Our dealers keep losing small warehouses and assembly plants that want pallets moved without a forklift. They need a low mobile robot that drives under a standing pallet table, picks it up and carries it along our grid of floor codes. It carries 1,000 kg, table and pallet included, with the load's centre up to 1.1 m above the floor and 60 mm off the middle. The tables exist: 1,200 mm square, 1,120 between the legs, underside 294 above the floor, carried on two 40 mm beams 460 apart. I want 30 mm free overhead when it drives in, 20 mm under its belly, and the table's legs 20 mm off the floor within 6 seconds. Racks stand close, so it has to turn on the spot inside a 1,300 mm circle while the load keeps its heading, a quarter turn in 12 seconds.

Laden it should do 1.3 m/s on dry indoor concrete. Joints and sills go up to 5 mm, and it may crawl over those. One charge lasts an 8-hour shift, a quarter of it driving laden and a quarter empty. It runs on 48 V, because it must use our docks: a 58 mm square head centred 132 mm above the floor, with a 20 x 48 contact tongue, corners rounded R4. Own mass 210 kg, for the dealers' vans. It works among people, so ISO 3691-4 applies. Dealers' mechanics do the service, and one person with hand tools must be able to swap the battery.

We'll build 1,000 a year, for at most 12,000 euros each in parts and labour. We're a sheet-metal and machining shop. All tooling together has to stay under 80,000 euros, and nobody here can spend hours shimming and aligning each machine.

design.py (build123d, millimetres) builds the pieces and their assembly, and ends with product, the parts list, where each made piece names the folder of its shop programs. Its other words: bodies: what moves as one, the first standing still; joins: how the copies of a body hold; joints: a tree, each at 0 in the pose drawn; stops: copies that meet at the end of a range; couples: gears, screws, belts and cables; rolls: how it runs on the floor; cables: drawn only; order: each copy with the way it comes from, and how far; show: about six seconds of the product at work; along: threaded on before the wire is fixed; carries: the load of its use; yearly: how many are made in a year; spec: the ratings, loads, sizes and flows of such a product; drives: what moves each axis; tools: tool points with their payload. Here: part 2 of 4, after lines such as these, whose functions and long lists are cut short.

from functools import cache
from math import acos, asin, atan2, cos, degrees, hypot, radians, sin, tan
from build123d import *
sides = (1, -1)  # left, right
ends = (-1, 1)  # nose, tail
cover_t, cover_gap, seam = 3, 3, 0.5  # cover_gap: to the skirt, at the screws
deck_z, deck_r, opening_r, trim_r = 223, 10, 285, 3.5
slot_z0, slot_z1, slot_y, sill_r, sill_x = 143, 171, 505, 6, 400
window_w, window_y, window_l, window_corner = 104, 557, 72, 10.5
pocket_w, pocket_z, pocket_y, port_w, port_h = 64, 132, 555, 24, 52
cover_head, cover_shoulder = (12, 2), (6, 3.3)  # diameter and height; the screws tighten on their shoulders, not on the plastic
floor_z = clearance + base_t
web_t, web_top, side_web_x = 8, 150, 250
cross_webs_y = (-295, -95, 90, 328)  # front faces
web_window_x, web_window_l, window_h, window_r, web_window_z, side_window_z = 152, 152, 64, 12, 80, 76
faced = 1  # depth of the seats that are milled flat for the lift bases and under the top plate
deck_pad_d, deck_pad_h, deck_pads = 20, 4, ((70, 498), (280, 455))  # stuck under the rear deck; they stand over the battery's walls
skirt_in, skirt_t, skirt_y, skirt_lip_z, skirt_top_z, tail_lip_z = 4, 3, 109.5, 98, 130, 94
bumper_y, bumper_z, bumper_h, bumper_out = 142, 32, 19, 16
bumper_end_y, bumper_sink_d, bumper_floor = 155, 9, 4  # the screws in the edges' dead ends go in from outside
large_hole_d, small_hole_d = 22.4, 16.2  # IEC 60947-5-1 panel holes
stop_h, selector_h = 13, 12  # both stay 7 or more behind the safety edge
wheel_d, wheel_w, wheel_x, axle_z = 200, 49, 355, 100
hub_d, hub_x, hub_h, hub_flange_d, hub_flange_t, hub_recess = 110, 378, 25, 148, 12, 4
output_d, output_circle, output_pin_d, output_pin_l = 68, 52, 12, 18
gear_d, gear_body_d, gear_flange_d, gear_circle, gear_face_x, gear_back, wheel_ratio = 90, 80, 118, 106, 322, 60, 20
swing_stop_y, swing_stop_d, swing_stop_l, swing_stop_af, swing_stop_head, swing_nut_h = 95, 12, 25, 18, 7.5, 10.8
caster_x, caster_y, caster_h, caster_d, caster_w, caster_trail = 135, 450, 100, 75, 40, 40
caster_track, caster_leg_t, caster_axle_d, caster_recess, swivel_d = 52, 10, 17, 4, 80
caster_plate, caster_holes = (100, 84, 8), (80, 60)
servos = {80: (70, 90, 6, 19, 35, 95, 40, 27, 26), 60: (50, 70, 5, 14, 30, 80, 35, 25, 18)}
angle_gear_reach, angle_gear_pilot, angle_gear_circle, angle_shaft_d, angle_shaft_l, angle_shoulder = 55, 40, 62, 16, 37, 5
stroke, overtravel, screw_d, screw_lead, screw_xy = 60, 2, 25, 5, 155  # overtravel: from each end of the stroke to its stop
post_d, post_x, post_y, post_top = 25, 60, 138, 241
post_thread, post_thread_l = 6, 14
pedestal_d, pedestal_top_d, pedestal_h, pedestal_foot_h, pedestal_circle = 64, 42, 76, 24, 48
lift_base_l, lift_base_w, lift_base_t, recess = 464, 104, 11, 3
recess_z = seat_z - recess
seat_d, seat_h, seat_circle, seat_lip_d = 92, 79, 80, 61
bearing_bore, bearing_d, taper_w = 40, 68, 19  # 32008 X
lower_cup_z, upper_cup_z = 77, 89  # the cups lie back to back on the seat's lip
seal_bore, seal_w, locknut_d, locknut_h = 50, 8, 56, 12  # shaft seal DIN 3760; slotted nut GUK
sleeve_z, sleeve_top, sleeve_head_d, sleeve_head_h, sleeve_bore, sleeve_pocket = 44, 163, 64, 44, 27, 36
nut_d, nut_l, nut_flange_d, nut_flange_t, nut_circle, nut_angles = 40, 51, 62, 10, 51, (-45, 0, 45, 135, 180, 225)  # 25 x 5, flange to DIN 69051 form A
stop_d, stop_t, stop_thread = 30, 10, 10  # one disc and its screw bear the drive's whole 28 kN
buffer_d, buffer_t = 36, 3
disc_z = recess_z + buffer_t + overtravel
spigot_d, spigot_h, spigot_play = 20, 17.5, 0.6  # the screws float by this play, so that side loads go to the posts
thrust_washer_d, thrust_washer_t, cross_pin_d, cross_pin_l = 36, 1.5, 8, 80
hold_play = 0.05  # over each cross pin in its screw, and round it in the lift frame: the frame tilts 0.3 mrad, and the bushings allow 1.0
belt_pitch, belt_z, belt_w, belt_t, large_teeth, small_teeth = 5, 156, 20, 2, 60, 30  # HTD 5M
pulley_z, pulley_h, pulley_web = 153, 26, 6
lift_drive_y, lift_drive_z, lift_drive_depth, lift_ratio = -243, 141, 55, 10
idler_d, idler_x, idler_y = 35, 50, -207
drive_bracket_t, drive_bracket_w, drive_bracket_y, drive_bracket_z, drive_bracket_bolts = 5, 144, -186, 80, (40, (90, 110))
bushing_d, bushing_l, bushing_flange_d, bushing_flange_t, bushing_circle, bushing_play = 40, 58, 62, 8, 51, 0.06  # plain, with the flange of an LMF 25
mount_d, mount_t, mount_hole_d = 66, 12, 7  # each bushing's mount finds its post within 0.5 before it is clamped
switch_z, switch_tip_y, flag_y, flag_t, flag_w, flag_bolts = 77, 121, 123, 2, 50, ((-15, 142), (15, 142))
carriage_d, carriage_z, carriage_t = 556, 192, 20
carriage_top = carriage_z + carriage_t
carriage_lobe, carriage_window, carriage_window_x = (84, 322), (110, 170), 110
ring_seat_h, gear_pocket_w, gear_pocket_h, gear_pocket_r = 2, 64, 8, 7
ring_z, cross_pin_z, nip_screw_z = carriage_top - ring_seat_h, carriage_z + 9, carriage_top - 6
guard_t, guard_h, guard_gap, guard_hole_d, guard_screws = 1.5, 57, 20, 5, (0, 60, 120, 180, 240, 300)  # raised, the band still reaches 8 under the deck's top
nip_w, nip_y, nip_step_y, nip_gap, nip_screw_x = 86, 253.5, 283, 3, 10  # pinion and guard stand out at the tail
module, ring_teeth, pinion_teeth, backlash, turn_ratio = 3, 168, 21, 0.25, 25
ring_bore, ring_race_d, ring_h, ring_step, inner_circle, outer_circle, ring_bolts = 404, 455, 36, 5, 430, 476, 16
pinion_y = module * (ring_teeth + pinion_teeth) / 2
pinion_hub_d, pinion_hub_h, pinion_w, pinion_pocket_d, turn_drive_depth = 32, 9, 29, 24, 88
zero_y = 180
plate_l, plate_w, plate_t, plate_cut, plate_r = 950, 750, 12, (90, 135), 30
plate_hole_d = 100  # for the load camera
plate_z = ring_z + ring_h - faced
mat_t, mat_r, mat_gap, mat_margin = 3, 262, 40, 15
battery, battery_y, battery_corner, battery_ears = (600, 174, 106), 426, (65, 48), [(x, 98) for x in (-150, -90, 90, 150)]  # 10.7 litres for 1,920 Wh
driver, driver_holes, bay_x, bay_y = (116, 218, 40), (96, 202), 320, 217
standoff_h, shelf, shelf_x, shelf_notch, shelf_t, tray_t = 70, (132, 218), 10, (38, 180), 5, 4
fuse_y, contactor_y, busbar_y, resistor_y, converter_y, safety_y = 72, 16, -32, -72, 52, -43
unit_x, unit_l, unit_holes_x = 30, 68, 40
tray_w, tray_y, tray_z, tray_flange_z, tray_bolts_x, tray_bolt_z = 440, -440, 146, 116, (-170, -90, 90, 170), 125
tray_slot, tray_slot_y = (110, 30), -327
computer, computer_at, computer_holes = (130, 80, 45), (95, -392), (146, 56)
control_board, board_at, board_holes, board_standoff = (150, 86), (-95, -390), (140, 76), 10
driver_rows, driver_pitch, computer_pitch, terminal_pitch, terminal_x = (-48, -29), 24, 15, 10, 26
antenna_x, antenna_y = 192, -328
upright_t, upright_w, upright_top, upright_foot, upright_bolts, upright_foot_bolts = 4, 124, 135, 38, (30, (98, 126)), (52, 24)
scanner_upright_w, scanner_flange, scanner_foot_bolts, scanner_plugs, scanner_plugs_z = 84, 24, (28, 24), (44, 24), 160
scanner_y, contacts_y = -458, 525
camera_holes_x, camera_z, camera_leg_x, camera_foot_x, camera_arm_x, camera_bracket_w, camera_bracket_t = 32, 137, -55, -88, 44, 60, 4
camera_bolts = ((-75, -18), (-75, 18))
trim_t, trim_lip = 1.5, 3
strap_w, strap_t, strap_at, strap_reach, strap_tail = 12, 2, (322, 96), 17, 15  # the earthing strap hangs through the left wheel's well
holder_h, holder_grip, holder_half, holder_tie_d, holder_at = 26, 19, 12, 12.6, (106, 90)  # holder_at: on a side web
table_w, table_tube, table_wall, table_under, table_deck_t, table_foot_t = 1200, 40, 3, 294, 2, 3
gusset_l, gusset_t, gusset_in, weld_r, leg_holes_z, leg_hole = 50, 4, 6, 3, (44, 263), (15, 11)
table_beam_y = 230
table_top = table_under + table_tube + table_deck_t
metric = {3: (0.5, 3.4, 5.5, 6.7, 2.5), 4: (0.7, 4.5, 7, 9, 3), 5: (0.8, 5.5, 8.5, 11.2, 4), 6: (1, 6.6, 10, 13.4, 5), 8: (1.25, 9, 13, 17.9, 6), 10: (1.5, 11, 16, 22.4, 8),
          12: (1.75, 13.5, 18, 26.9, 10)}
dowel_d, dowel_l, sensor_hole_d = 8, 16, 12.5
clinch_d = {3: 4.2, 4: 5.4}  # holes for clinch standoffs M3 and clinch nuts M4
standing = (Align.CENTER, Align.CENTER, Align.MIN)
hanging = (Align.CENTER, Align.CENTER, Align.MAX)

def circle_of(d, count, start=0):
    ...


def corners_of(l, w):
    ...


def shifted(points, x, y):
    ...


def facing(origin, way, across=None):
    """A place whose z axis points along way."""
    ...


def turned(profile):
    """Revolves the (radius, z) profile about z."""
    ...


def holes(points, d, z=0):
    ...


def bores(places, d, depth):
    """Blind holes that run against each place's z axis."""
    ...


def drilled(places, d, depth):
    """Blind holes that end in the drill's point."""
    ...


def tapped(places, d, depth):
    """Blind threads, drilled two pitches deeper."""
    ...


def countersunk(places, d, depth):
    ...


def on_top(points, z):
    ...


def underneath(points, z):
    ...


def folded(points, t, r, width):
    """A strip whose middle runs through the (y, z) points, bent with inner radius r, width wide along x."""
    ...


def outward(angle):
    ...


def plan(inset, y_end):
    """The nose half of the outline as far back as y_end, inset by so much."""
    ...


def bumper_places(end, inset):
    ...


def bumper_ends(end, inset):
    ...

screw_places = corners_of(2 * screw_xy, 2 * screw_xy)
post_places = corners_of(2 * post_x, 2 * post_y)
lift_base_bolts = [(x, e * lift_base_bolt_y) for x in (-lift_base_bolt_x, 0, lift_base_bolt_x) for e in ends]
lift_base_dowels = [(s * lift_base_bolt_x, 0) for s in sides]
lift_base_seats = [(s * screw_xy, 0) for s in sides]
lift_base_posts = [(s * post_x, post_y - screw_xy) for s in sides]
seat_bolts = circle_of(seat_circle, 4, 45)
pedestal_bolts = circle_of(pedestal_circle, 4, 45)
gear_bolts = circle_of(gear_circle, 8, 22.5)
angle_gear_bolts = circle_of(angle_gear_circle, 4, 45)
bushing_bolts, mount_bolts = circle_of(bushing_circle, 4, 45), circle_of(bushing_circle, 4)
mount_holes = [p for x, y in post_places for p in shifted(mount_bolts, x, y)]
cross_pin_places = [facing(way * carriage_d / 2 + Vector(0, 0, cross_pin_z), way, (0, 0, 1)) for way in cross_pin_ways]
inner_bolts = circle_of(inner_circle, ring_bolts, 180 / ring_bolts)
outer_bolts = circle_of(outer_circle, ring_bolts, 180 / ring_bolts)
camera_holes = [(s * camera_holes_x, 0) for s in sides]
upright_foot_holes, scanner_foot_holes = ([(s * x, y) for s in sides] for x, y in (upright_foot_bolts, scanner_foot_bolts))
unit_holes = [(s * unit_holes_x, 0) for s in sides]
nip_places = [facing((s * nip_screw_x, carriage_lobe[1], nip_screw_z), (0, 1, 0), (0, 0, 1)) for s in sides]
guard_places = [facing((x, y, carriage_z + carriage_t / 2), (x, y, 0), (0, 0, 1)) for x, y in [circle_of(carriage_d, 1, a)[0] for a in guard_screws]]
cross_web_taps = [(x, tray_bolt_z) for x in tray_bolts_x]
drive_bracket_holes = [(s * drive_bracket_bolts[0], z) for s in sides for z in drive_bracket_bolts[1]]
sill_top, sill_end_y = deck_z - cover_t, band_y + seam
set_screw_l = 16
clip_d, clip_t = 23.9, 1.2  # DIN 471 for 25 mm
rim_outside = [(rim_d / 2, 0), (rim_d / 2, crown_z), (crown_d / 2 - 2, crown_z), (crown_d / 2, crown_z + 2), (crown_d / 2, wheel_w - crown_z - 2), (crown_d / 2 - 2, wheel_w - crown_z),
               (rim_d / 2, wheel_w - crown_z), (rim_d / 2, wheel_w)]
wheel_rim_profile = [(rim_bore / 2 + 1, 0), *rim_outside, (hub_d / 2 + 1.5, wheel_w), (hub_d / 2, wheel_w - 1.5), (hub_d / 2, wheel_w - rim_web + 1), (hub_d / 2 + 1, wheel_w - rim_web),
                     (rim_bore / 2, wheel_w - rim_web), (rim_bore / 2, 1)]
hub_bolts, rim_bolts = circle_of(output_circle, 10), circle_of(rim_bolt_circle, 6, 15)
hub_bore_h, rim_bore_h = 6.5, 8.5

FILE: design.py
def make_wheel_rim():
    with BuildPart() as p:
        turned(wheel_rim_profile)
        holes(rim_bolts, metric[8][1])
        bores(on_top(rim_bolts, wheel_w), 14, rim_bore_h)
    return p.part


def make_tread():
    """Polyurethane, moulded round the primed and knurled rib of the rim; its lips hold it sideways."""
    with BuildPart() as p:
        turned(rim_outside + [(wheel_d / 2, wheel_w), (wheel_d / 2, 0)])
        fillet(p.edges().filter_by(GeomType.CIRCLE).group_by(SortBy.RADIUS)[-1], 4)
    return p.part


# ======== Lift

seat_r, journal_d = seat_d / 2 - 0.04, bearing_bore + 0.016  # journal: m5
lift_base_sinks = [q for middles, bolts in ((lift_base_seats, seat_bolts), (lift_base_posts, pedestal_bolts)) for x, y in middles for q in shifted(bolts, x, y)] + lift_base_posts


def make_lift_base():
    """Carries two screw units and two pedestals with their guide posts; their screws come from below."""
    with BuildPart() as p:
        with BuildSketch():
            RectangleRounded(lift_base_l, lift_base_w, 10)
        extrude(amount=lift_base_t)
        bores(on_top(lift_base_seats, lift_base_t), seat_d, recess)
        bores(on_top(lift_base_posts, lift_base_t), post_d + 0.02, recess)
        countersunk(underneath(lift_base_sinks, 0), 6, lift_base_t)
        holes(lift_base_bolts, metric[6][1])
        holes(lift_base_dowels, dowel_d)
    return p.part


lip_z0, lip_z1 = lower_cup_z - recess_z, upper_cup_z - recess_z
screw_seat_profile = [(bearing_d / 2 + 1, 0), (seat_r - 0.5, 0), (seat_r, 0.5), (seat_r, seat_h - 2), (seat_r - 2, seat_h), (bearing_d / 2 + 1, seat_h), (bearing_d / 2, seat_h - 1),
                      (bearing_d / 2, lip_z1), (seat_lip_d / 2, lip_z1), (seat_lip_d / 2, lip_z0), (bearing_d / 2, lip_z0), (bearing_d / 2, 1)]
sleeve_l, shoulder_z, stop_z = sleeve_top - sleeve_z, upper_cup_z + taper_w - sleeve_z, disc_z + stop_t + stroke + overtravel - sleeve_z
sleeve_thread_l = 16.5  # M40 x 1.5
nut_sleeve_profile = [(stop_d / 2 + 1.5, 0), (bearing_bore / 2 - 1.2, 0), (bearing_bore / 2, 1.2), (bearing_bore / 2, sleeve_thread_l), (journal_d / 2, sleeve_thread_l + 1),
                      (journal_d / 2, shoulder_z), (seal_bore / 2 - 1, shoulder_z), (seal_bore / 2, shoulder_z + 2), (seal_bore / 2, sleeve_l - sleeve_head_h),
                      (sleeve_head_d / 2 - 0.02, sleeve_l - sleeve_head_h), (sleeve_head_d / 2 - 0.02, sleeve_l - 1), (sleeve_head_d / 2 - 1.02, sleeve_l), (nut_d / 2 + 0.52, sleeve_l), (nut_d / 2 + 0.02, sleeve_l - 0.5),
                      (nut_d / 2 + 0.02, sleeve_l - sleeve_pocket), (sleeve_bore / 2, sleeve_l - sleeve_pocket), (sleeve_bore / 2, stop_z), (stop_d / 2 + 0.5, stop_z), (stop_d / 2 + 0.5, 1)]
nut_bolts = [circle_of(nut_circle, 1, angle)[0] for angle in nut_angles]
post_l = post_top - recess_z
guide_post_profile = [(0, 0), (post_d / 2 - 0.5, 0), (post_d / 2, 0.5), (post_d / 2, post_l - 2), (post_d / 2 - 1, post_l), (0, post_l)]
pedestal_bore = post_d - 0.03
pedestal_profile = [(pedestal_bore / 2 + 0.5, 0), (pedestal_d / 2 - 0.5, 0), (pedestal_d / 2, 0.5), (pedestal_d / 2, pedestal_foot_h), (pedestal_top_d / 2, pedestal_h), (pedestal_bore / 2 + 1, pedestal_h),
                    (pedestal_bore / 2, pedestal_h - 1), (pedestal_bore / 2, 0.5)]


def make_screw_seat():
    """The upper taper bearing carries the load; the lower one holds the sleeve down, up to 79 kN. Both are packed with grease for life, between the seal and the lift base."""
    with BuildPart() as p:
        turned(screw_seat_profile)
        tapped(underneath(seat_bolts, 0), 6, 14)
    return p.part


def make_nut_sleeve():
    """Turns in the seat, and carries the pulley and the ball nut. The step in its bore is the lift's upper stop."""
    with BuildPart() as p:
        turned(nut_sleeve_profile)
        tapped(on_top(nut_bolts, sleeve_l), 6, 12)
    return p.part


def make_stop_disc():
    with BuildPart() as p:
        Cylinder(stop_d / 2, stop_t, align=standing)
        countersunk(underneath([(0, 0)], 0), stop_thread, stop_t)
    return p.part


def make_guide_post():
    """Ground shaft, h6. The screw in its foot keeps the rising bushing from drawing it out of the pedestal."""
    with BuildPart() as p:
        turned(guide_post_profile)
        tapped(underneath([(0, 0)], 0), post_thread, post_thread_l)
    return p.part


def make_pedestal():
    """Grips its post up to just under the lowered bushing. The foot opens at 330 N m; the turntable's peak puts 115 on it."""
    with BuildPart() as p:
        turned(pedestal_profile)
        tapped(underneath(pedestal_bolts, 0), 6, 14)
    return p.part


def make_bushing_mount():
    """The bushing is screwed to it from below. It is clamped to the lift frame from above, once the frame is on the posts."""
    with BuildPart() as p:
        Cylinder(mount_d / 2, mount_t, align=standing)
        Hole(post_d / 2 + 1)
        holes(bushing_bolts, 5)
        holes(mount_bolts, 6)
    return p.part


web_back_y = cross_webs_y[0] + web_t
drive_bracket_places = [facing((x, web_back_y, z), (0, -1, 0), (1, 0, 0)) for x, z in drive_bracket_holes]


def make_drive_bracket():
    """Hangs on the front web; carries the lift gearbox and, in slots, the two idlers."""
    t = drive_bracket_t
    with BuildPart() as p:
        folded([(web_back_y + t / 2, drive_bracket_z), (web_back_y + t / 2, lift_drive_z + t / 2), (drive_bracket_y, lift_drive_z + t / 2)], t, t, drive_bracket_w)
        with BuildSketch(Plane.XY.offset(lift_drive_z)):
            with Locations((0, lift_drive_y)):
                Circle(angle_gear_pilot / 2 + 0.15)
            with Locations(*shifted(angle_gear_bolts, 0, lift_drive_y)):
                Circle(metric[5][1] / 2)
            with Locations(*[(s * idler_x, idler_y) for s in sides]):
                SlotOverall(21, 10.5, rotation=90)
        extrude(amount=t, mode=Mode.SUBTRACT)
        bores(drive_bracket_places, 5, t)
    return p.part


carriage_taps = camera_holes + list(flag_bolts)
ring_seat = (ring_bore / 2 - 0.03, ring_race_d / 2 + 2)  # radii; the inner one centres the slewing ring
cross_pin_hole = (cross_pin_d + 2 * hold_play, cross_pin_l)
turn_gear_bolts = shifted(angle_gear_bolts, 0, pinion_y)
turn_bore_h = 6


def make_lift_frame():
    with BuildPart() as p:
        with BuildSketch() as plate:
            Circle(carriage_d / 2)
            RectangleRounded(*carriage_lobe, 20, align=(Align.CENTER, Align.MIN))
            fillet([v for v in plate.vertices() if carriage_d / 2 - 10 < v.Y < carriage_d / 2], 6)
            with Locations(*[(s * carriage_window_x, 0) for s in sides]):
                RectangleRounded(*carriage_window, 25, mode=Mode.SUBTRACT)
            with Locations(*post_places):
                Circle(post_d / 2 + 1, mode=Mode.SUBTRACT)
        extrude(amount=carriage_t)
        with BuildSketch(Plane.XY.offset(carriage_t)):
            Circle(ring_seat[1])
            Circle(ring_seat[0], mode=Mode.SUBTRACT)
        extrude(amount=-ring_seat_h, mode=Mode.SUBTRACT)
        with BuildSketch():
            with Locations((0, pinion_y)):
                RectangleRounded(gear_pocket_w, gear_pocket_w, gear_pocket_r)
        extrude(amount=gear_pocket_h, mode=Mode.SUBTRACT)
        with Locations(*underneath(screw_places, 0)):
            CounterSinkHole((spigot_d + spigot_play) / 2, (spigot_d + spigot_play) / 2 + 1, carriage_t, 90)
        drilled([Pos(0, 0, -carriage_z) * place for place in cross_pin_places], *cross_pin_hole)
        holes(mount_holes, mount_hole_d)
        holes([(0, pinion_y)], angle_gear_pilot + 0.03)
        holes(turn_gear_bolts, metric[5][1])
        bores(on_top(turn_gear_bolts, carriage_t), 10, turn_bore_h)
        holes([(0, zero_y)], sensor_hole_d)
        holes(inner_bolts, 10)
        holes(carriage_taps, 4)
        tapped([Pos(0, 0, -carriage_z) * place for place in guard_places + nip_places], 4, 11)
    return p.part


def make_guard_band():
    """Closes the gap between the deck and the raised lift frame. The open hoop springs over the frame's rim."""
    with BuildPart() as p:
        with BuildSketch(Plane.XY.offset(carriage_top - guard_h)):
            Circle(carriage_d / 2 + guard_t)
            Circle(carriage_d / 2, mode=Mode.SUBTRACT)
            Polygon((0, 0), outward(180 - guard_gap / 2) * carriage_d, outward(180 + guard_gap / 2) * carriage_d, align=None, mode=Mode.SUBTRACT)
        extrude(amount=guard_h)
        bores([place * Pos(0, 0, 2 * guard_t) for place in guard_places], guard_hole_d, 3 * guard_t)
    return p.part


def make_pinion_guard():
    """A U round the pinion that keeps fingers out of the mesh, and closes the gap in the guard band."""
    t, back, low = guard_t, carriage_lobe[1], carriage_top - guard_h
    with BuildPart() as p:
        with BuildSketch(Plane.XY.offset(low)):
            RectangleRounded(nip_w + 2 * t, 2 * (back + t), 3 * t)
            RectangleRounded(nip_w, 2 * back, 2 * t, mode=Mode.SUBTRACT)
            with Locations((0, nip_y)):
                Rectangle(2 * nip_w, back, align=(Align.CENTER, Align.MIN), mode=Mode.INTERSECT)
        extrude(amount=plate_z - nip_gap - low)
        with Locations((0, nip_step_y, carriage_top + nip_gap)):
            Box(2 * nip_w, back, 2 * guard_h, align=(Align.CENTER, Align.MAX, Align.MAX), mode=Mode.SUBTRACT)
        bores([place * Pos(0, 0, t) for place in nip_places], metric[4][1], t)
    return p.part


def make_switch_flag():
    """Its tab faces the lower switch when the lift is down, and the upper one when it is up."""
    t = flag_t
    with BuildPart() as p:
        folded([(flag_y + t / 2, switch_z - 7), (flag_y + t / 2, carriage_z - t / 2), (flag_y + 29, carriage_z - t / 2)], t, t, flag_w)
        with BuildSketch(Plane.XZ.offset(-flag_y)):
            with Locations((-flag_w / 2 + 12, switch_z + 7)):
                RectangleRounded(flag_w, web_top + 10 - switch_z - 7, 4, align=(Align.CENTER, Align.MIN))
        extrude(amount=-t, mode=Mode.SUBTRACT)
        bores(on_top(flag_bolts, carriage_z), metric[4][1], t)
    return p.part


# ======== Turntable

def gear_outline(teeth, start):
    """Involute teeth of 20 degrees, the first centred on the angle start."""
    pitch_r, pressure = module * teeth / 2, radians(20)
    base_r, root_r, tip_r = pitch_r * cos(pressure), pitch_r - 1.25 * module, pitch_r + module
    low_r = max(base_r, root_r)

    def point(r, middle, way):
        a = acos(min(base_r / r, 1))
        half = radians(90 / teeth) - backlash / 4 / pitch_r + tan(pressure) - pressure - tan(a) + a
        return (r * cos(middle + way * half), r * sin(middle + way * half))

    with BuildLine() as tooth:
        here, following = radians(start), radians(start + 360 / teeth)
        for way in (-1, 1):
            ThreePointArc(*[point(r, here, way) for r in (low_r, pitch_r, tip_r)])
            if low_r > root_r:
                Line(point(root_r, here, way), point(low_r, here, way))
        Line(point(tip_r, here, -1), point(tip_r, here, 1))
        Line(point(root_r, here, 1), point(root_r, following, -1))
    return Face(Wire([edge.rotate(Axis.Z, 360 * k / teeth) for k in range(teeth) for edge in tooth.edges()]))


keys = {14: (5, 2), 16: (5, 2), 19: (6, 2.5)}  # DIN 6885, by shaft: width, and how far it stands out
pinion_seat_h = angle_shaft_l - angle_shoulder + 1
pinion_h, pinion_d = pinion_hub_h + pinion_w, module * (pinion_teeth + 2)
pinion_profile = [(angle_shaft_d / 2 + 0.5, 0), (pinion_hub_d / 2 - 1, 0), (pinion_hub_d / 2, 1), (pinion_hub_d / 2, pinion_hub_h), (pinion_d / 2, pinion_hub_h), (pinion_d / 2, pinion_h - 1), (pinion_d / 2 - 1, pinion_h),
                  (pinion_pocket_d / 2, pinion_h), (pinion_pocket_d / 2, pinion_seat_h), (angle_shaft_d / 2, pinion_seat_h), (angle_shaft_d / 2, 0.5)]


def keyway(shaft_d, z0, z1):
    key_w, key_out = keys[shaft_d]
    with Locations((0, 0, z0)):
        Box(shaft_d / 2 + key_out + 0.3, key_w, z1 - z0, align=(Align.MIN, Align.CENTER, Align.MIN), mode=Mode.SUBTRACT)


def make_pinion():
    with BuildPart() as p:
        turned(pinion_profile)
        extrude(gear_outline(pinion_teeth, 0), pinion_h, dir=(0, 0, 1), mode=Mode.INTERSECT)
        keyway(angle_shaft_d, 0, pinion_seat_h)
    return p.part


def plate_outline(margin):
    x, y = plate_w / 2 - margin, plate_l / 2 - margin
    u, v = x - plate_cut[0] + 0.5 * margin, y - plate_cut[1] + 0.7 * margin
    with BuildSketch() as s:
        Polygon((x, -v), (x, v), (u, y), (-u, y), (-x, v), (-x, -v), (-u, -y), (u, -y), align=None)
        fillet(s.vertices(), plate_r - margin)
    return s.sketch


plate_seat = (ring_race_d / 2 - 2, module * (ring_teeth + 2) / 2 + 1)  # radii


def make_top_plate():
    with BuildPart() as p:
        extrude(plate_outline(0), plate_t)
        with BuildSketch():
            Circle(plate_seat[1])
            Circle(plate_seat[0], mode=Mode.SUBTRACT)
        extrude(amount=faced, mode=Mode.SUBTRACT)
        Hole(plate_hole_d / 2)
        countersunk(on_top(outer_bolts, plate_t), 10, plate_t)
        holes([(0, zero_y)], 5)
    return p.part


def make_plate_mat():
    """One of four; the others are turned round or over."""
    with BuildPart() as p:
        with BuildSketch() as s:
            add(plate_outline(mat_margin))
            with Locations((mat_gap / 2, mat_gap / 2)):
                Rectangle(plate_l, plate_l, align=(Align.MIN, Align.MIN), mode=Mode.INTERSECT)
            Circle(mat_r, mode=Mode.SUBTRACT)
            fillet([v for v in s.vertices() if min(v.X, v.Y) < mat_gap], 10)
        extrude(amount=mat_t)
    return p.part


# ======== Trays and brackets for the electrics

shelf_taps = [q for y in (fuse_y, contactor_y, busbar_y, resistor_y, converter_y, safety_y) for q in shifted(unit_holes, unit_x, y)]


def make_shelf():
    """Drilled for the units of both bays; it spreads their heat. The notch leaves the driver's sockets open from above."""
    with BuildPart() as p:
        with BuildSketch() as s:
            with Locations((shelf_x, 0)):
                Rectangle(*shelf)
            with Locations((shelf_x - shelf[0] / 2, 0)):
                Rectangle(2 * shelf_notch[0], shelf_notch[1], mode=Mode.SUBTRACT)
            fillet(s.vertices(), 6)
        extrude(amount=shelf_t)
        holes(corners_of(*driver_holes), metric[5][1])
        holes(shelf_taps, 4)
    return p.part


tray_places = [facing((x, cross_webs_y[0] - tray_t, z), (0, -1, 0), (1, 0, 0)) for x, z in cross_web_taps]
computer_bolts = shifted(corners_of(*computer_holes), *computer_at)
board_posts = shifted(corners_of(*board_holes), *board_at)
antenna_places = [(s * antenna_x, antenna_y) for s in sides]


def make_front_tray():
    t, back = tray_t, cross_webs_y[0]
    with BuildPart() as p:
        folded([(back - t / 2, tray_flange_z), (back - t / 2, tray_z + t / 2), (tray_y, tray_z + t / 2)], t, t, tray_w)
        with BuildSketch(Plane.XY.offset(tray_z)):
            with Locations((0, tray_slot_y)):
                RectangleRounded(*tray_slot, window_r)
        extrude(amount=t, mode=Mode.SUBTRACT)
        bores(on_top(computer_bolts, tray_z + t), 4, t)
        bores(on_top(board_posts, tray_z + t), clinch_d[3], t)
        bores(on_top(antenna_places, tray_z + t), sensor_hole_d, t)
        bores(tray_places, metric[5][1], t)
    return p.part


upright_places = [facing((s * upright_bolts[0], upright_t, z), (0, 1, 0), (1, 0, 0)) for s in sides for z in upright_bolts[1]]


def make_upright():
    """Carries the charging contacts over its foot, and comes off with them to let the battery out."""
    t = upright_t
    with BuildPart() as p:
        folded([(t / 2, upright_top), (t / 2, floor_z + t / 2), (upright_foot, floor_z + t / 2)], t, t, upright_w)
        bores(upright_places, metric[5][1], t)
        bores(on_top(upright_foot_holes, floor_z + t), metric[6][1], t)
    return p.part


def make_scanner_upright():
    """Stands between the front casters. It carries the scanner on the face y = 0, and the nose's deck on its top."""
    t, top = upright_t, sill_top - cover_t
    with BuildPart() as p:
        folded([(-scanner_flange, top - t / 2), (t / 2, top - t / 2), (t / 2, floor_z + t / 2), (upright_foot, floor_z + t / 2)], t, t, scanner_upright_w)
        with BuildSketch(Plane.XZ):
            with Locations((0, scanner_plugs_z)):
                RectangleRounded(*scanner_plugs, 8)
        extrude(amount=-t, mode=Mode.SUBTRACT)
        bores(upright_places, metric[5][1], t)
        bores(on_top(scanner_foot_holes, floor_z + t), metric[6][1], t)
    return p.part


def make_camera_bracket():
    """A Z whose arm reaches over the opening in the base; here it runs along y."""
    t = camera_bracket_t
    with BuildPart() as p:
        folded([(camera_foot_x, floor_z + t / 2), (camera_leg_x + t / 2, floor_z + t / 2), (camera_leg_x + t / 2, camera_z + t / 2), (camera_arm_x, camera_z + t / 2)], t, t, camera_bracket_w)
        bores(on_top([(y, x) for x, y in camera_bolts], floor_z + t), metric[5][1], t)
        bores(on_top([(y, x) for x, y in camera_holes], camera_z + t), 4, t)
    return p.part


# ======== Standard parts. A screw's origin is under its head, or on top of a countersunk one, and its shank points to -z.

def socket(af, z, depth):
    with BuildSketch(Plane.XY.offset(z)) as hexagon:
        RegularPolygon(af / 2, 6, major_radius=False)
    extrude(hexagon.sketch, -depth, mode=Mode.SUBTRACT)


@cache
def make_cap_screw(d, l):
    head = metric[d][2] / 2
    with BuildPart() as p:
        turned([(0, -l), (d / 2 - 0.4, -l), (d / 2, 0.4 - l), (d / 2, 0), (head, 0), (head, 0.9 * d), (head - 0.1 * d, d), (0, d)])
        socket(metric[d][4], d, 0.55 * d)
    return p.part


@cache
def make_countersunk_screw(d, l):
    head = metric[d][3] / 2
    with BuildPart() as p:
        turned([(0, -l), (d / 2 - 0.4, -l), (d / 2, 0.4 - l), (d / 2, d / 2 - head), (head, 0), (0, 0)])
        socket(metric[d][4] - 1, 0, 0.44 * d)
    return p.part


@cache
def make_button_screw(d, l):
    with BuildPart() as p:
        turned([(0, -l), (d / 2 - 0.4, -l), (d / 2, 0.4 - l), (d / 2, 0), (0.95 * d, 0), (0.95 * d, 0.1 * d), (0.75 * d, 0.36 * d), (0.4 * d, 0.55 * d), (0, 0.55 * d)])
        socket(0.625 * d, 0.55 * d, 0.33 * d)
    return p.part


def make_cover_screw():
    """The origin is under its shoulder."""
    (head_d, head_h), (d, h) = cover_head, cover_shoulder
    with BuildPart() as p:
        turned([(0, -10), (1.6, -10), (2, -9.6), (2, 0), (d / 2, 0), (d / 2, h), (head_d / 2, h), (head_d / 2, h + head_h / 3), (d / 2, h + head_h), (0, h + head_h)])
        socket(metric[4][4], h + head_h, 2.5)
    return p.part


def make_tapping_screw():
    with BuildPart() as p:
        turned([(0, -6.5), (0.3, -6.5), (1.1, -4.8), (1.1, 0), (2, 0), (2, 1), (1.3, 1.7), (0, 1.7)])
    return p.part


def make_set_screw():
    with BuildPart() as p:
        turned([(0, -set_screw_l), (3.4, -set_screw_l), (4, 0.6 - set_screw_l), (4, 0), (0, 0)])
        socket(4, 0, 5)
    return p.part


@cache
def make_nut(d, af, h, collar=0):
    """collar: the height of a nylon insert's."""
    with BuildPart() as p:
        with BuildSketch():
            RegularPolygon(af / 2, 6, major_radius=False)
        extrude(amount=h)
        Cylinder(af / 2 - 0.5, h + collar, align=standing)
        Hole(d / 2)
    return p.part


@cache
def make_ring(bore, d, h):
    """Washers and clinch standoffs."""
    with BuildPart() as p:
        Cylinder(d / 2, h, align=standing)
        Hole(bore / 2)
    return p.part


def make_clinch_nut():
    with BuildPart() as p:
        turned([(2, -0.9), (clinch_d[4] / 2, -0.9), (clinch_d[4] / 2, 0), (3.95, 0), (3.95, 2), (2, 2)])
    return p.part


def make_deck_pad():
    with BuildPart() as p:
        Cone(0.42 * deck_pad_d, deck_pad_d / 2, deck_pad_h, align=hanging)
    return p.part


def make_stop_buffer():
    with BuildPart() as p:
        Cylinder(buffer_d / 2, buffer_t, align=standing)
    return p.part


def make_pin_clip():
    with BuildPart() as p:
        add(make_ring(clip_d, 31, clip_t))
        Box(clip_d, 2, 3 * clip_t, align=(Align.MIN, Align.CENTER, Align.CENTER), mode=Mode.SUBTRACT)
    return p.part


def make_dowel():
    r = dowel_d / 2
    with BuildPart() as p:
        turned([(0, 0), (r - 0.6, 0), (r, 0.6), (r, dowel_l - 0.6), (r - 0.6, dowel_l), (0, dowel_l)])
    return p.part


@cache
def make_standoff(d, af, h):
    with BuildPart() as p:
        with BuildSketch():
            RegularPolygon(af / 2, 6, major_radius=False)
        extrude(amount=h)
        Cylinder(d / 2, 2 * d, align=hanging)
        bores([Pos(0, 0, h)], d, 12)
    return p.part


def make_swing_stop():
    with BuildPart() as p:
        with BuildSketch():
            RegularPolygon(swing_stop_af / 2, 6, major_radius=False)
        extrude(amount=swing_stop_head)
        Cylinder(swing_stop_d / 2, swing_stop_l, align=hanging)
    return p.part


def make_cross_pin():
    """The thread in its outer end takes a puller."""
    r = cross_pin_d / 2
    with BuildPart() as p:
        turned([(0, -cross_pin_l), (r - 1, -cross_pin_l), (r, 3 - cross_pin_l), (r, -0.5), (r - 0.5, 0), (0, 0)])
        bores([Pos()], 5, 10)
    return p.part


def make_edge_trim(l, w, t):
    """Lines a window in a sheet that lies between z = 0 and t."""
    with BuildPart() as p:
        with BuildSketch(Plane.XY.offset(-trim_t)):
            RectangleRounded(l + 2 * trim_lip, w + 2 * trim_lip, window_r + trim_lip)
            RectangleRounded(l - 2 * trim_t, w - 2 * trim_t, window_r - trim_t, mode=Mode.SUBTRACT)
        extrude(amount=t + 2 * trim_t)
        with BuildSketch():
            Rectangle(2 * l, 2 * w)
            RectangleRounded(l, w, window_r, mode=Mode.SUBTRACT)
        extrude(amount=t, mode=Mode.SUBTRACT)
    return p.part


def make_cable_holder():
    """A post with two cable ties; the cables run along y."""
    with BuildPart() as p:
        Cylinder(5, holder_grip, align=standing)
        with Locations((0, 0, holder_grip)):
            Box(2 * holder_half + 8, 8, 4, align=hanging)
        with BuildSketch(Plane.XZ):
            with Locations(*[(s * holder_half, holder_h) for s in sides]):
                Circle(holder_tie_d / 2 + 1.2)
                Circle(holder_tie_d / 2, mode=Mode.SUBTRACT)
        extrude(amount=2.5, both=True)
        Hole(metric[5][1] / 2)
    return p.part


def make_locknut():
    """Sets the two taper bearings without play; a socket reaches its slots from below."""
    r = locknut_d / 2
    with BuildPart() as p:
        turned([(bearing_bore / 2, 0), (r, 0), (r, locknut_h - 2), (r - 3, locknut_h), (bearing_bore / 2, locknut_h)])
        with PolarLocations(r, 4):
            Box(5, 6, 3 * locknut_h, mode=Mode.SUBTRACT)
    return p.part


def make_taper_cone():
    with BuildPart() as p:
        turned([(bearing_bore / 2, 0), (26, 0), (26, 2), (28.5, 3), (31, taper_w - 3), (26.5, taper_w), (bearing_bore / 2, taper_w)])
    return p.part


def make_taper_cup():
    with BuildPart() as p:
        turned([(29.5, 0), (bearing_d / 2, 0), (bearing_d / 2, taper_w - 4.5), (30.8, taper_w - 4.5), (28.58, 3), (29.5, 2)])
    return p.part


def make_shaft_seal():
    a, b = seal_bore / 2, bearing_d / 2
    with BuildPart() as p:
        turned([(a + 1, 0.5), (a + 3, 0.5), (a + 3, seal_w - 2), (b - 2, seal_w - 2), (b - 2, 0), (b - 0.5, 0), (b, 1), (b, seal_w), (a + 1, seal_w), (a, 3), (a, 2)])
    return p.part


# ======== Bought drive parts

def servo_section(frame):
    with BuildSketch() as s:
        Rectangle(frame, frame)
        chamfer(s.vertices(), servos[frame][8])
    return s.sketch


def keyed_shaft(d, z0, z1):
    key_w, key_out = keys[d]
    with Locations((0, 0, z0)):
        Cylinder(d / 2, z1 - z0, align=standing)
    with Locations((d / 2 - 1, 0, z0 + 4)):
        Box(key_out + 1, key_w, z1 - z0 - 7, align=(Align.MIN, Align.CENTER, Align.MIN))


@cache
def make_servo_housing(frame):
    """The flange's face is z = 0, and the shaft points to +z."""
    pilot, circle, screw, shaft_d, _, length = servos[frame][:6]
    with BuildPart() as p:
        with BuildSketch():
            RectangleRounded(frame, frame, 6)
        extrude(amount=-10)
        extrude(servo_section(frame), -length)
        Cylinder(pilot / 2, 3, align=standing)
        bores([Pos(0, 0, -12)], frame - 10, length - 22)
        Hole(shaft_d / 2 + 0.05)
        holes(circle_of(circle, 4, 45), metric[screw][1])
    return p.part


@cache
def make_servo_stator(frame):
    length = servos[frame][5]
    with BuildPart() as p:
        turned([(frame / 4 + 0.5, -22), (frame / 4 + 3, -15), (frame / 2 - 9, -15), (frame / 2 - 5, -22), (frame / 2 - 5, 20 - length), (frame / 2 - 9, 13 - length), (frame / 4 + 3, 13 - length), (frame / 4 + 0.5, 20 - length)])
    return p.part


@cache
def make_servo_rotor(frame):
    """Shaft, magnets, brake disc and encoder disc."""
    shaft_d, shaft_l, length, brake, encoder = servos[frame][3:8]
    r, disc, code = shaft_d / 2, -length - 6, -length - brake - 8
    with BuildPart() as p:
        turned([(0, 3), (r, 3), (r, -22), (frame / 4, -22), (frame / 4, 20 - length), (r, 20 - length), (r, disc), (frame / 3, disc), (frame / 3, disc - 4), (4, disc - 4), (4, code), (15, code), (15, code - 2), (0, code - 2)])
        keyed_shaft(shaft_d, 3, shaft_l)
    return p.part


@cache
def make_servo_brake(frame):
    """Spring-applied; it carries the socket for the motor's and the brake's leads."""
    length, brake = servos[frame][5:7]
    with BuildPart() as p:
        extrude(Pos(0, 0, -length) * servo_section(frame), -brake)
        bores([Pos(0, 0, -length)], 2 * frame / 3 + 2, 10.3)
        Hole(4.5)
        with Locations((0, frame / 2, -length - brake / 2)):
            Box(22, 36, 26)
    return p.part


@cache
def make_servo_encoder(frame):
    length, brake, encoder = servos[frame][5:8]
    with BuildPart() as p:
        extrude(Pos(0, 0, -length - brake) * servo_section(frame), -encoder)
        fillet(p.edges().group_by(Axis.Z)[0], 3)
        bores([Pos(0, 0, -length - brake)], 34, 12)
        with Locations((0, frame / 2, -length - brake - encoder / 2)):
            Box(16, 24, 16)
    return p.part


def make_wheel_gearbox():
    """The face that lies on the rocker is z = 0."""
    pilot, circle, screw = servos[80][:3]
    with BuildPart() as p:
        turned([(0, 13 - gear_back), (gear_body_d / 2, 13 - gear_back), (gear_body_d / 2, -25), (gear_d / 2, -25), (gear_d / 2, -10),
                (gear_flange_d / 2, -10), (gear_flange_d / 2, 0), (gear_d / 2 - 0.01, 0), (gear_d / 2 - 0.01, 45), (gear_d / 2 - 1, 46), (0, 46)])
        with BuildSketch(Plane.XY.offset(-gear_back)):
            RectangleRounded(80, 80, 6)
        extrude(amount=13)
        bores([Pos(0, 0, 46)], 60.1, 67)
        bores([Pos(0, 0, 20)], 76, 40)
        bores(underneath([(0, 0)], -gear_back), pilot + 0.04, 3.5)
        bores([Pos(0, 0, 0)], 32.1, gear_back - 5.95)
        Hole(13)
        bores(on_top(gear_bolts, 0), metric[5][1], 10)
        bores(underneath(circle_of(circle, 4, 45), -gear_back), screw, 12)
    return p.part


output_face = hub_x + hub_recess - gear_face_x


def make_wheel_gear_output():
    """Its centre pin leads the hub on."""
    tip = output_face + output_pin_l
    with BuildPart() as p:
        turned([(0, -19.5), (37, -19.5), (37, 19.9), (30, 19.9), (30, 46.1), (output_d / 2, 46.1), (output_d / 2, output_face - 0.5), (output_d / 2 - 0.5, output_face),
                (output_pin_d / 2, output_face), (output_pin_d / 2, tip - 1), (output_pin_d / 2 - 1, tip), (0, tip)])
        bores(on_top(hub_bolts, output_face), 6, 13)
    return p.part


@cache
def make_gear_input(frame):
    """The keyed hub that takes a servo's shaft; z = 0 is the motor's flange."""
    shaft_d, shaft_l = servos[frame][3:5]
    with BuildPart() as p:
        with Locations((0, 0, 6)):
            Cylinder(frame / 5, {80: 34, 60: 34.8}[frame], align=standing)
        bores(underneath([(0, 0)], 0), shaft_d, shaft_l + 1)
        keyway(shaft_d, 0, shaft_l + 1)
    return p.part


@cache
def make_angle_gearbox(depth):
    """The output points to +z from the flange at z = 0; the motor comes from +x, depth below it."""
    pilot, circle, screw = servos[60][:3]
    inlet = facing((angle_gear_reach, 0, -depth), (1, 0, 0), (0, 0, 1))
    with BuildPart() as p:
        with BuildSketch():
            RectangleRounded(62, 62, 6)
        extrude(amount=-14)
        Cylinder(29, depth, align=hanging)
        Cylinder(angle_gear_pilot / 2, 3, align=standing)
        with BuildSketch(Plane(inlet)):
            RectangleRounded(60, 60, 4)
        extrude(amount=-angle_gear_reach - 30)
        bores([Pos(0, 0, 3)], 20.1, 10)
        bores([Pos(0, 0, -6)], 28.4, depth + 10)
        bores([inlet], pilot + 0.04, 3.5)
        bores([inlet], 20, angle_gear_reach)
        bores([inlet * Pos(0, 0, -5.95)], 24.1, angle_gear_reach - 6)
        bores(on_top(angle_gear_bolts, 0), 5, 13)
        bores([inlet * Pos(x, y) for x, y in circle_of(circle, 4, 45)], screw, 12)
    return p.part


@cache
def make_angle_gear_output(depth):
    with BuildPart() as p:
        turned([(0, -depth - 15.9), (14.15, -depth - 15.9), (14.15, -6.1), (10, -6.1), (10, angle_shoulder), (0, angle_shoulder)])
        keyed_shaft(angle_shaft_d, angle_shoulder, angle_shaft_l)
        bores([Pos(0, 0, angle_shaft_l)], 6, 16)
    return p.part


screw_z = disc_z + stop_t
screw_l = carriage_z - thrust_washer_t - screw_z

def make_ball_screw():
    """Bought with both ends machined. A cross pin keeps it from turning. The flat top of the pin's window holds the lift frame down, and its width lets the screw float."""
    r, top, window = spigot_d / 2, screw_l + spigot_h, cross_pin_d + spigot_play
    with BuildPart() as p:
        turned([(0, 0), (screw_d / 2, 0), (screw_d / 2, screw_l), (r, screw_l), (r, top - 1), (r - 1, top), (0, top)])
        with BuildSketch(Plane.YZ):
            with Locations((0, cross_pin_z + cross_pin_d / 2 + hold_play - screw_z)):
                RectangleRounded(window, window, cross_pin_d / 2, align=(Align.CENTER, Align.MAX))
        extrude(amount=spigot_d, both=True, mode=Mode.SUBTRACT)
        bores(underneath([(0, 0)], 0), stop_thread, 20)
    return p.part


def make_ball_nut():
    """Its grease nipple stands on the flange, and is reached with the lift up."""
    with BuildPart() as p:
        Cylinder(nut_flange_d / 2, nut_flange_t, align=standing)
        Cylinder(nut_d / 2, nut_l - nut_flange_t, align=hanging)
        with Locations((0, nut_circle / 2, nut_flange_t)):
            Cone(4, 3, 9, align=standing)
        Hole(screw_d / 2 + 0.04)
        holes(nut_bolts, metric[6][1])
    return p.part


def pulley_r(teeth):
    return teeth * belt_pitch / radians(360) - 0.57


def pulley_rim(teeth):
    r = pulley_r(teeth)
    with BuildSketch() as s:
        Circle(r)
        with PolarLocations(r - 0.5, teeth):
            Circle(1.55, mode=Mode.SUBTRACT)
    extrude(s.sketch, pulley_h)
    with Locations((0, 0, 0), (0, 0, pulley_h - 1.5)):
        Cylinder(r + 3, 1.5, align=standing)


def make_large_pulley():
    with BuildPart() as p:
        pulley_rim(large_teeth)
        bores(underneath([(0, 0)], 0), sleeve_head_d, sleeve_top - pulley_z)
        bores([Pos(0, 0, pulley_h)], sleeve_head_d, pulley_z + pulley_h - sleeve_top - pulley_web)
        Hole(nut_d / 2 + 0.1)
        holes(nut_bolts, metric[6][1])
    return p.part


def make_small_pulley():
    hub = pulley_z - lift_drive_z - angle_shoulder
    with BuildPart() as p:
        pulley_rim(small_teeth)
        Cylinder(15, hub, align=hanging)
        Hole(angle_shaft_d / 2)
        keyway(angle_shaft_d, -hub, pulley_h)
    return p.part


def belt_loop(out):
    """The outline that lies out from the belt's toothed side. An idler's radius is negative: the belt's back runs on it."""
    large, small, idler = pulley_r(large_teeth) + out, pulley_r(small_teeth) + out, out - belt_t - idler_d / 2
    wheels = [(Vector(screw_xy, screw_xy), large), (Vector(-screw_xy, screw_xy), large), (Vector(-screw_xy, -screw_xy), large), (Vector(-idler_x, idler_y), idler),
              (Vector(0, lift_drive_y), small), (Vector(idler_x, idler_y), idler), (Vector(screw_xy, -screw_xy), large)]
    runs = []
    for (a, ra), (b, rb) in zip(wheels, wheels[1:] + wheels[:1]):
        right = outward(degrees(atan2((b - a).Y, (b - a).X) - asin((rb - ra) / (b - a).length)))
        runs.append((a + right * ra, b + right * rb))
    with BuildSketch() as s:
        with BuildLine():
            for (start, end), (following, _) in zip(runs, runs[1:] + runs[:1]):
                Line(start, end)
                TangentArc(end, following, tangent=end - start)
        make_face()
    return s.sketch


def make_belt():
    with BuildPart() as p:
        with BuildSketch():
            add(belt_loop(belt_t))
            add(belt_loop(0), mode=Mode.SUBTRACT)
        extrude(amount=belt_w)
    return p.part


def make_idler_stud():
    with BuildPart() as p:
        turned([(0, -20), (5, -20), (5, 0), (10, 0), (10, 7.9), (6, 7.9), (6, 29.1), (9, 29.1), (9, 32), (0, 32)])
        socket(6, 32, 4)
    return p.part


def make_idler_roller():
    with BuildPart() as p:
        turned([(6.03, 8), (idler_d / 2, 8), (idler_d / 2, 32), (9.5, 32), (9.5, 29), (6.03, 29)])
    return p.part


def make_bushing():
    """A plain bearing, which a tilt cannot dent: 85 N m would put 6 MPa on its liner."""
    with BuildPart() as p:
        Cylinder(bushing_flange_d / 2, bushing_flange_t, align=hanging)
        Cylinder(bushing_d / 2, bushing_l, align=hanging)
        Hole((post_d + bushing_play) / 2)
        holes(bushing_bolts, metric[5][1])
    return p.part


race_z = ring_h / 2


def make_inner_race():
    r = ring_race_d / 2 - 0.05
    with BuildPart() as p:
        turned([(ring_bore / 2, 0), (r, 0), (r, race_z - 4), (r + 3, race_z), (r, race_z + 4), (r, ring_h - ring_step), (ring_bore / 2, ring_h - ring_step)])
        holes(inner_bolts, metric[10][1])
        bores(on_top(inner_bolts, ring_h - ring_step), 17.5, 11)
    return p.part


def make_outer_race():
    r = ring_race_d / 2 + 0.05
    with BuildPart() as p:
        extrude(Pos(0, 0, ring_step) * gear_outline(ring_teeth, 90 + 180 / ring_teeth), ring_h - ring_step, dir=(0, 0, 1))
        with BuildSketch(Plane.XZ):
            Polygon((0, 0), (r, 0), (r, race_z - 4), (r + 3, race_z), (r, race_z + 4), (r, ring_h), (0, ring_h), align=None)
        revolve(axis=Axis.Z, mode=Mode.SUBTRACT)
        bores(on_top(outer_bolts, ring_h), 10, 22)
    return p.part


# ======== Casters: the plate's top is z = 0, and the two wheels trail toward +y

caster_axle = (0, caster_trail, caster_d / 2 - caster_h)


def make_caster_plate():
    l, w, t = caster_plate
    with BuildPart() as p:
        with BuildSketch():
            RectangleRounded(l, w, 8)
        extrude(amount=-t)
        Cylinder(swivel_d / 2, 12, align=hanging)
        Cylinder(10, 17, align=hanging)
        holes(corners_of(*caster_holes), 8)
    return p.part


def make_caster_fork():
    """One leg between the wheels, with a stub axle for each."""
    _, y, z = caster_axle
    inner, outer = (caster_track - caster_w) / 2 + caster_recess, (caster_track + caster_w) / 2
    with BuildPart() as p:
        with BuildSketch(Plane.YZ):
            Polygon((-30, -18), (y - 11, z - 11), (y + 16, z), (swivel_d / 2 - 2, -18), align=None)
            with Locations((y, z)):
                Circle(17)
        extrude(amount=caster_leg_t / 2, both=True)
        with Locations((0, 0, -12.05)):
            Cylinder(swivel_d / 2 + 2, 8.95, align=hanging)
        bores([Pos(0, 0, -12)], 20.1, 5.1)
        with Locations(facing(caster_axle, (1, 0, 0))):
            Cylinder(caster_axle_d / 2, 2 * outer)
            Cylinder(12, 2 * inner - 0.2)
            with Locations(*[(0, 0, s * (outer + 0.1 - caster_recess / 2)) for s in sides]):
                Cylinder(12, caster_recess)
    return p.part


def make_caster_wheel():
    with BuildPart() as p:
        Cylinder(caster_d / 2, caster_w)
        fillet(p.edges().filter_by(GeomType.CIRCLE), 5)
        bores(on_top([(0, 0)], caster_w / 2) + underneath([(0, 0)], -caster_w / 2), 40, caster_recess)
        Hole(caster_axle_d / 2 + 0.03)
    return p.part


# ======== Bought electrics

def make_safety_edge():
    with BuildPart() as p:
        with BuildSketch(Plane.XY.offset(bumper_z)):
            add(plan(-bumper_out, -bumper_y))
        extrude(amount=bumper_h)
        fillet([e for e in p.edges() if e.center().Y < -bumper_y - 1 and abs(e.tangent_at(0.5).Z) < 0.5], bumper_h / 2 - 1)
        extrude(plan(skirt_in, 0), deck_z, mode=Mode.SUBTRACT)
        bores([place * Rot(180, 0, 0) for place in bumper_places(-1, skirt_in)], 4, 8)
        bores(bumper_ends(-1, -bumper_out), metric[4][1], bumper_out + skirt_in)
        bores(bumper_ends(-1, -bumper_out), bumper_sink_d, bumper_out + skirt_in - bumper_floor)
    return p.part


def make_stop_button():
    """The panel's face is z = 0."""
    with BuildPart() as p:
        turned([(0, -16), (11, -16), (11, 1), (14, 1), (14, 3), (10, 3.5), (10, 6.5), (15, 7), (15, stop_h - 3), (12, stop_h - 1), (0, stop_h)])
    return p.part


def make_stop_legend():
    with BuildPart() as p:
        with BuildSketch():
            RectangleRounded(50, 36, 3)
        extrude(amount=1)
        Hole(large_hole_d / 2)
    return p.part


def make_contact_block():
    with BuildPart() as p:
        Cylinder(15, 14, align=hanging)
        with Locations((0, 0, -14)):
            Box(28, 22, 28, align=hanging)
        bores([Pos()], 22, 14)
    return p.part


def make_selector():
    with BuildPart() as p:
        turned([(0, -16), (11, -16), (11, 0), (14.5, 0), (14.5, 3), (12, 5), (0, 5)])
        Box(7, 24, selector_h, align=standing)
        fillet(p.edges().group_by(Axis.Z)[-1], 2)
    return p.part


def make_small_button():
    with BuildPart() as p:
        turned([(0, -28), (6, -28), (6, -14), (8, -14), (8, 0), (9.5, 0), (9.5, 2), (7, 2.5), (7, 3.5), (0, 4)])
    return p.part


def make_sounder():
    with BuildPart() as p:
        turned([(0, -28), (6, -28), (6, -14), (8, -14), (8, 0), (9.5, 0), (9.5, 2), (8, 3), (3, 3), (3, -2), (0, -2)])
    return p.part


def make_proximity_switch():
    """Its face is z = 0."""
    with BuildPart() as p:
        turned([(0, -62), (4, -62), (4, -56), (6, -56), (6, 0), (0, 0)])
    return p.part


def make_antenna():
    with BuildPart() as p:
        turned([(0, -12), (6, -12), (6, 0), (18, 0), (17, 12), (9, 20), (8, 52), (5, 55), (0, 55)])
    return p.part


def make_earthing_strap():
    """Trails on the floor and drains the charge that the polyurethane wheels build up. Its eyelet lies on a masked, bare spot of the base plate."""
    t = strap_t
    with BuildPart() as p:
        folded([(strap_w / 2, floor_z + t / 2), (-strap_reach, floor_z + t / 2), (-strap_reach, t / 2), (strap_tail - strap_reach, t / 2)], t, t, strap_w)
        bores([Pos(0, 0, floor_z + t)], metric[5][1], t)
    return p.part


def make_scanner():
    """Its back is y = 0; the head looks through the slot in the nose."""
    with BuildPart() as p:
        with BuildSketch(Plane.XY.offset(slot_z0 - 55)):
            RectangleRounded(window_w - 4, 96, 10, align=(Align.CENTER, Align.MAX))
        extrude(amount=55)
        with Locations((0, -50, slot_z0)):
            Cone(42, 45, 22, align=standing)
        with Locations((0, -50, slot_z0 + 22)):
            Cylinder(46, 4, align=standing)
        with Locations((0, 0, slot_z0)):
            Box(window_w - 4, 44, 26, align=(Align.CENTER, Align.MAX, Align.MIN))
        bores([place * Pos(0, 0, -upright_t) for place in upright_places], 5, 10)
    return p.part


def make_contact_housing():
    """Its back is y = 0."""
    with BuildPart() as p:
        with BuildSketch(Plane.XZ):
            with Locations((0, pocket_z - 4)):
                RectangleRounded(80, 76, 6)
        extrude(amount=pocket_y - cover_t - contacts_y - 1)
        with Locations(*[(0, -25, pocket_z + e * 13) for e in ends]):
            Box(14, 12, 20, mode=Mode.SUBTRACT)
        with Locations(*[(0, -17.5, pocket_z + e * 13) for e in ends]):
            Box(20, 3, 20, mode=Mode.SUBTRACT)
        bores([place * Pos(0, 0, -upright_t) for place in upright_places], 5, 10)
    return p.part


def make_charging_contact():
    with BuildPart() as p:
        Box(14, 4, 20)
        with Locations((0, 3.5, 0)):
            Box(20, 3, 20)
    return p.part


def make_camera():
    """A code reader with its ring light; it looks along +z."""
    with BuildPart() as p:
        with BuildSketch():
            RectangleRounded(2 * camera_holes_x + 14, 50, 6)
        extrude(amount=3)
        Box(50, 50, 20, align=standing)
        with Locations((0, 0, 20)):
            Cylinder(25, 10, align=standing)
        bores([Pos(0, 0, 30)], 28, 6)
        with Locations((0, 0, 24)):
            Cylinder(9, 5, align=standing)
        holes(camera_holes, metric[4][1])
    return p.part


def make_battery():
    """Its lugs and grips are at the tail, clear of the top plate."""
    l, w, h = battery
    cut_x, cut_y = battery_corner
    with BuildPart() as p:
        with BuildSketch() as s:
            Polygon((-l / 2, -w / 2), (l / 2, -w / 2), (l / 2, w / 2 - cut_y), (l / 2 - cut_x, w / 2), (cut_x - l / 2, w / 2), (-l / 2, w / 2 - cut_y), align=None)
            fillet(s.vertices(), 8)
        extrude(amount=h)
        with Locations(*battery_ears):
            Box(28, 24, 4, align=standing)
        with Locations((l / 2, -30, 66)):
            Box(24, 96, 50)  # sockets for power, charge, CAN and the wake input
        with Locations(*[(s * 140, w / 2, 70) for s in sides]):
            Box(100, 30, 28, mode=Mode.SUBTRACT)
        holes(battery_ears, metric[6][1])
    return p.part


driver_sockets = [(x, (k - 3) * driver_pitch) for x in driver_rows for k in range(7)]


def make_servo_driver():
    """Its fourteen keyed sockets face up, along the edge toward -x."""
    w, l, h = driver
    with BuildPart() as p:
        with BuildSketch():
            RectangleRounded(w, l, 5)
        extrude(amount=4)
        Box(w - 2, l - 34, h, align=standing)
        with Locations((20, 0, h)):
            with GridLocations(10, 0, 7, 1):
                Box(5, l - 50, 16, mode=Mode.SUBTRACT)
        with Locations(*on_top(driver_sockets, h)):
            Box(16, driver_pitch - 4, 6, align=standing)
        holes(corners_of(*driver_holes), metric[5][1])
    return p.part


def unit_foot(w):
    with BuildSketch() as foot:
        RectangleRounded(2 * unit_holes_x + 12, w, 4)
        with Locations(*unit_holes):
            Circle(metric[4][1] / 2, mode=Mode.SUBTRACT)
    extrude(foot.sketch, 3)


def make_fuse_holder():
    with BuildPart() as p:
        unit_foot(30)
        Box(unit_l, 30, 22, align=standing)
        with Locations((0, 0, 22)):
            Box(34, 22, 8, align=standing)
        with Locations((-26, 0, 22), (26, 0, 22)):
            Cylinder(7, 14, align=standing)
    return p.part


def make_contactor():
    with BuildPart() as p:
        unit_foot(48)
        Cylinder(24, 36, align=standing)
        with Locations((0, 0, 36)):
            Box(62, 40, 16, align=standing)
        with Locations((-18, 0, 52), (18, 0, 52)):
            Cylinder(7, 22, align=standing)
    return p.part


def make_busbar():
    with BuildPart() as p:
        unit_foot(24)
        Box(unit_l, 24, 14, align=standing)
        with Locations((0, 0, 14)):
            with GridLocations(17, 0, 4, 1):
                Cylinder(6, 12, align=standing)
    return p.part


def make_resistor():
    with BuildPart() as p:
        unit_foot(44)
        Box(unit_l, 44, 24, align=standing)
        with Locations((0, 0, 24)):
            with GridLocations(0, 8, 1, 5):
                Box(unit_l, 3, 8, mode=Mode.SUBTRACT)
    return p.part


def make_converter():
    """Its input and its five outputs face up."""
    with BuildPart() as p:
        unit_foot(84)
        Box(unit_l, 84, 42, align=standing)
        with Locations((8, 0, 42)):
            with GridLocations(9, 0, 5, 1):
                Box(4, 90, 20, mode=Mode.SUBTRACT)
        with Locations((-terminal_x, 0, 42)):
            with GridLocations(0, terminal_pitch + 2, 1, 7):
                Box(12, terminal_pitch, 4, align=standing)
    return p.part


def make_safety_controller():
    with BuildPart() as p:
        unit_foot(104)
        Box(unit_l, 104, 32, align=standing)
        Box(36, 104, 54, align=standing)
        with GridLocations(2 * terminal_x, terminal_pitch, 2, 10):
            Box(12, terminal_pitch - 2, 40, align=standing)
    return p.part


def make_computer():
    l, w, h = computer
    with BuildPart() as p:
        with BuildSketch():
            RectangleRounded(computer_holes[0] + 12, w, 4)
        extrude(amount=3)
        Box(l, w, h, align=standing)
        with Locations((0, 0, h)):
            with GridLocations(9, 0, 13, 1):
                Box(5, w, 20, mode=Mode.SUBTRACT)
        with Locations((0, w / 2, 21)):
            Box(l - 6, 12, 22, mode=Mode.SUBTRACT)
            with GridLocations(computer_pitch, 0, 8, 1):
                Box(computer_pitch - 4, 6, 14, align=(Align.CENTER, Align.MAX, Align.CENTER))
        holes(corners_of(*computer_holes), metric[4][1])
    return p.part


# ======== What the robot carries

def make_table():
    """Welded of 40 mm tube, with a sheet deck."""
    leg_xy, rail_l, rail_z = (table_w - table_tube) / 2, table_w - 2 * table_tube, table_under + table_tube / 2
    with BuildPart() as p:
        with BuildSketch(Plane.XY.offset(table_foot_t)):
            with GridLocations(2 * leg_xy, 2 * leg_xy, 2, 2):
                RectangleRounded(table_tube, table_tube, 3)
                Rectangle(table_tube - 2 * table_wall, table_tube - 2 * table_wall, mode=Mode.SUBTRACT)
        extrude(amount=table_under + table_tube - table_foot_t)
        with BuildSketch():
            with GridLocations(2 * leg_xy, 2 * leg_xy, 2, 2):
                RectangleRounded(table_tube + 2, table_tube + 2, 4)
        extrude(amount=table_foot_t)
        for plane, rails in ((Plane.YZ, (-leg_xy, -table_beam_y, table_beam_y, leg_xy)), (Plane.XZ, (-leg_xy, leg_xy))):
            with BuildSketch(plane):
                with Locations(*[(u, rail_z) for u in rails]):
                    Rectangle(table_tube, table_tube)
                    Rectangle(table_tube - 2 * table_wall, table_tube - 2 * table_wall, mode=Mode.SUBTRACT)
            extrude(amount=rail_l / 2, both=True)
            with BuildSketch(*[plane.offset(s * (table_w / 2 - gusset_in)) for s in sides]):
                Polygon((rail_l / 2, table_under), (rail_l / 2 - gusset_l, table_under), (rail_l / 2 - gusset_l, table_under - 5), (rail_l / 2 - 5, table_under - gusset_l), (rail_l / 2, table_under - gusset_l), align=None)
                mirror(about=Plane.YZ)
            extrude(amount=gusset_t / 2, both=True)
            with BuildSketch(*[plane.offset(s * table_w / 2) for s in sides]):
                with Locations(*[(s * leg_xy, z) for s in sides for z in leg_holes_z]):
                    SlotOverall(*leg_hole)
            extrude(amount=table_wall, both=True, mode=Mode.SUBTRACT)
        bead_l, bead_w = rail_l + 1, table_w - 2 * weld_r + 2  # the welds between legs and rails
        with Locations(*on_top(corners_of(bead_l, bead_w) + corners_of(bead_w, bead_l), table_under)):
            Cylinder(weld_r, table_tube, align=standing)
        with BuildSketch(Plane.XY.offset(table_top)):
            RectangleRounded(table_w - 2, table_w - 2, 2)
        extrude(amount=-table_deck_t)
    return p.part


@cache
def timber(w, l, h):
    """A board or block with its edges broken."""
    with BuildPart() as p:
        Box(w, l, h, align=standing)
        chamfer(p.edges().filter_by(Plane.XY), 1)
    return p.part
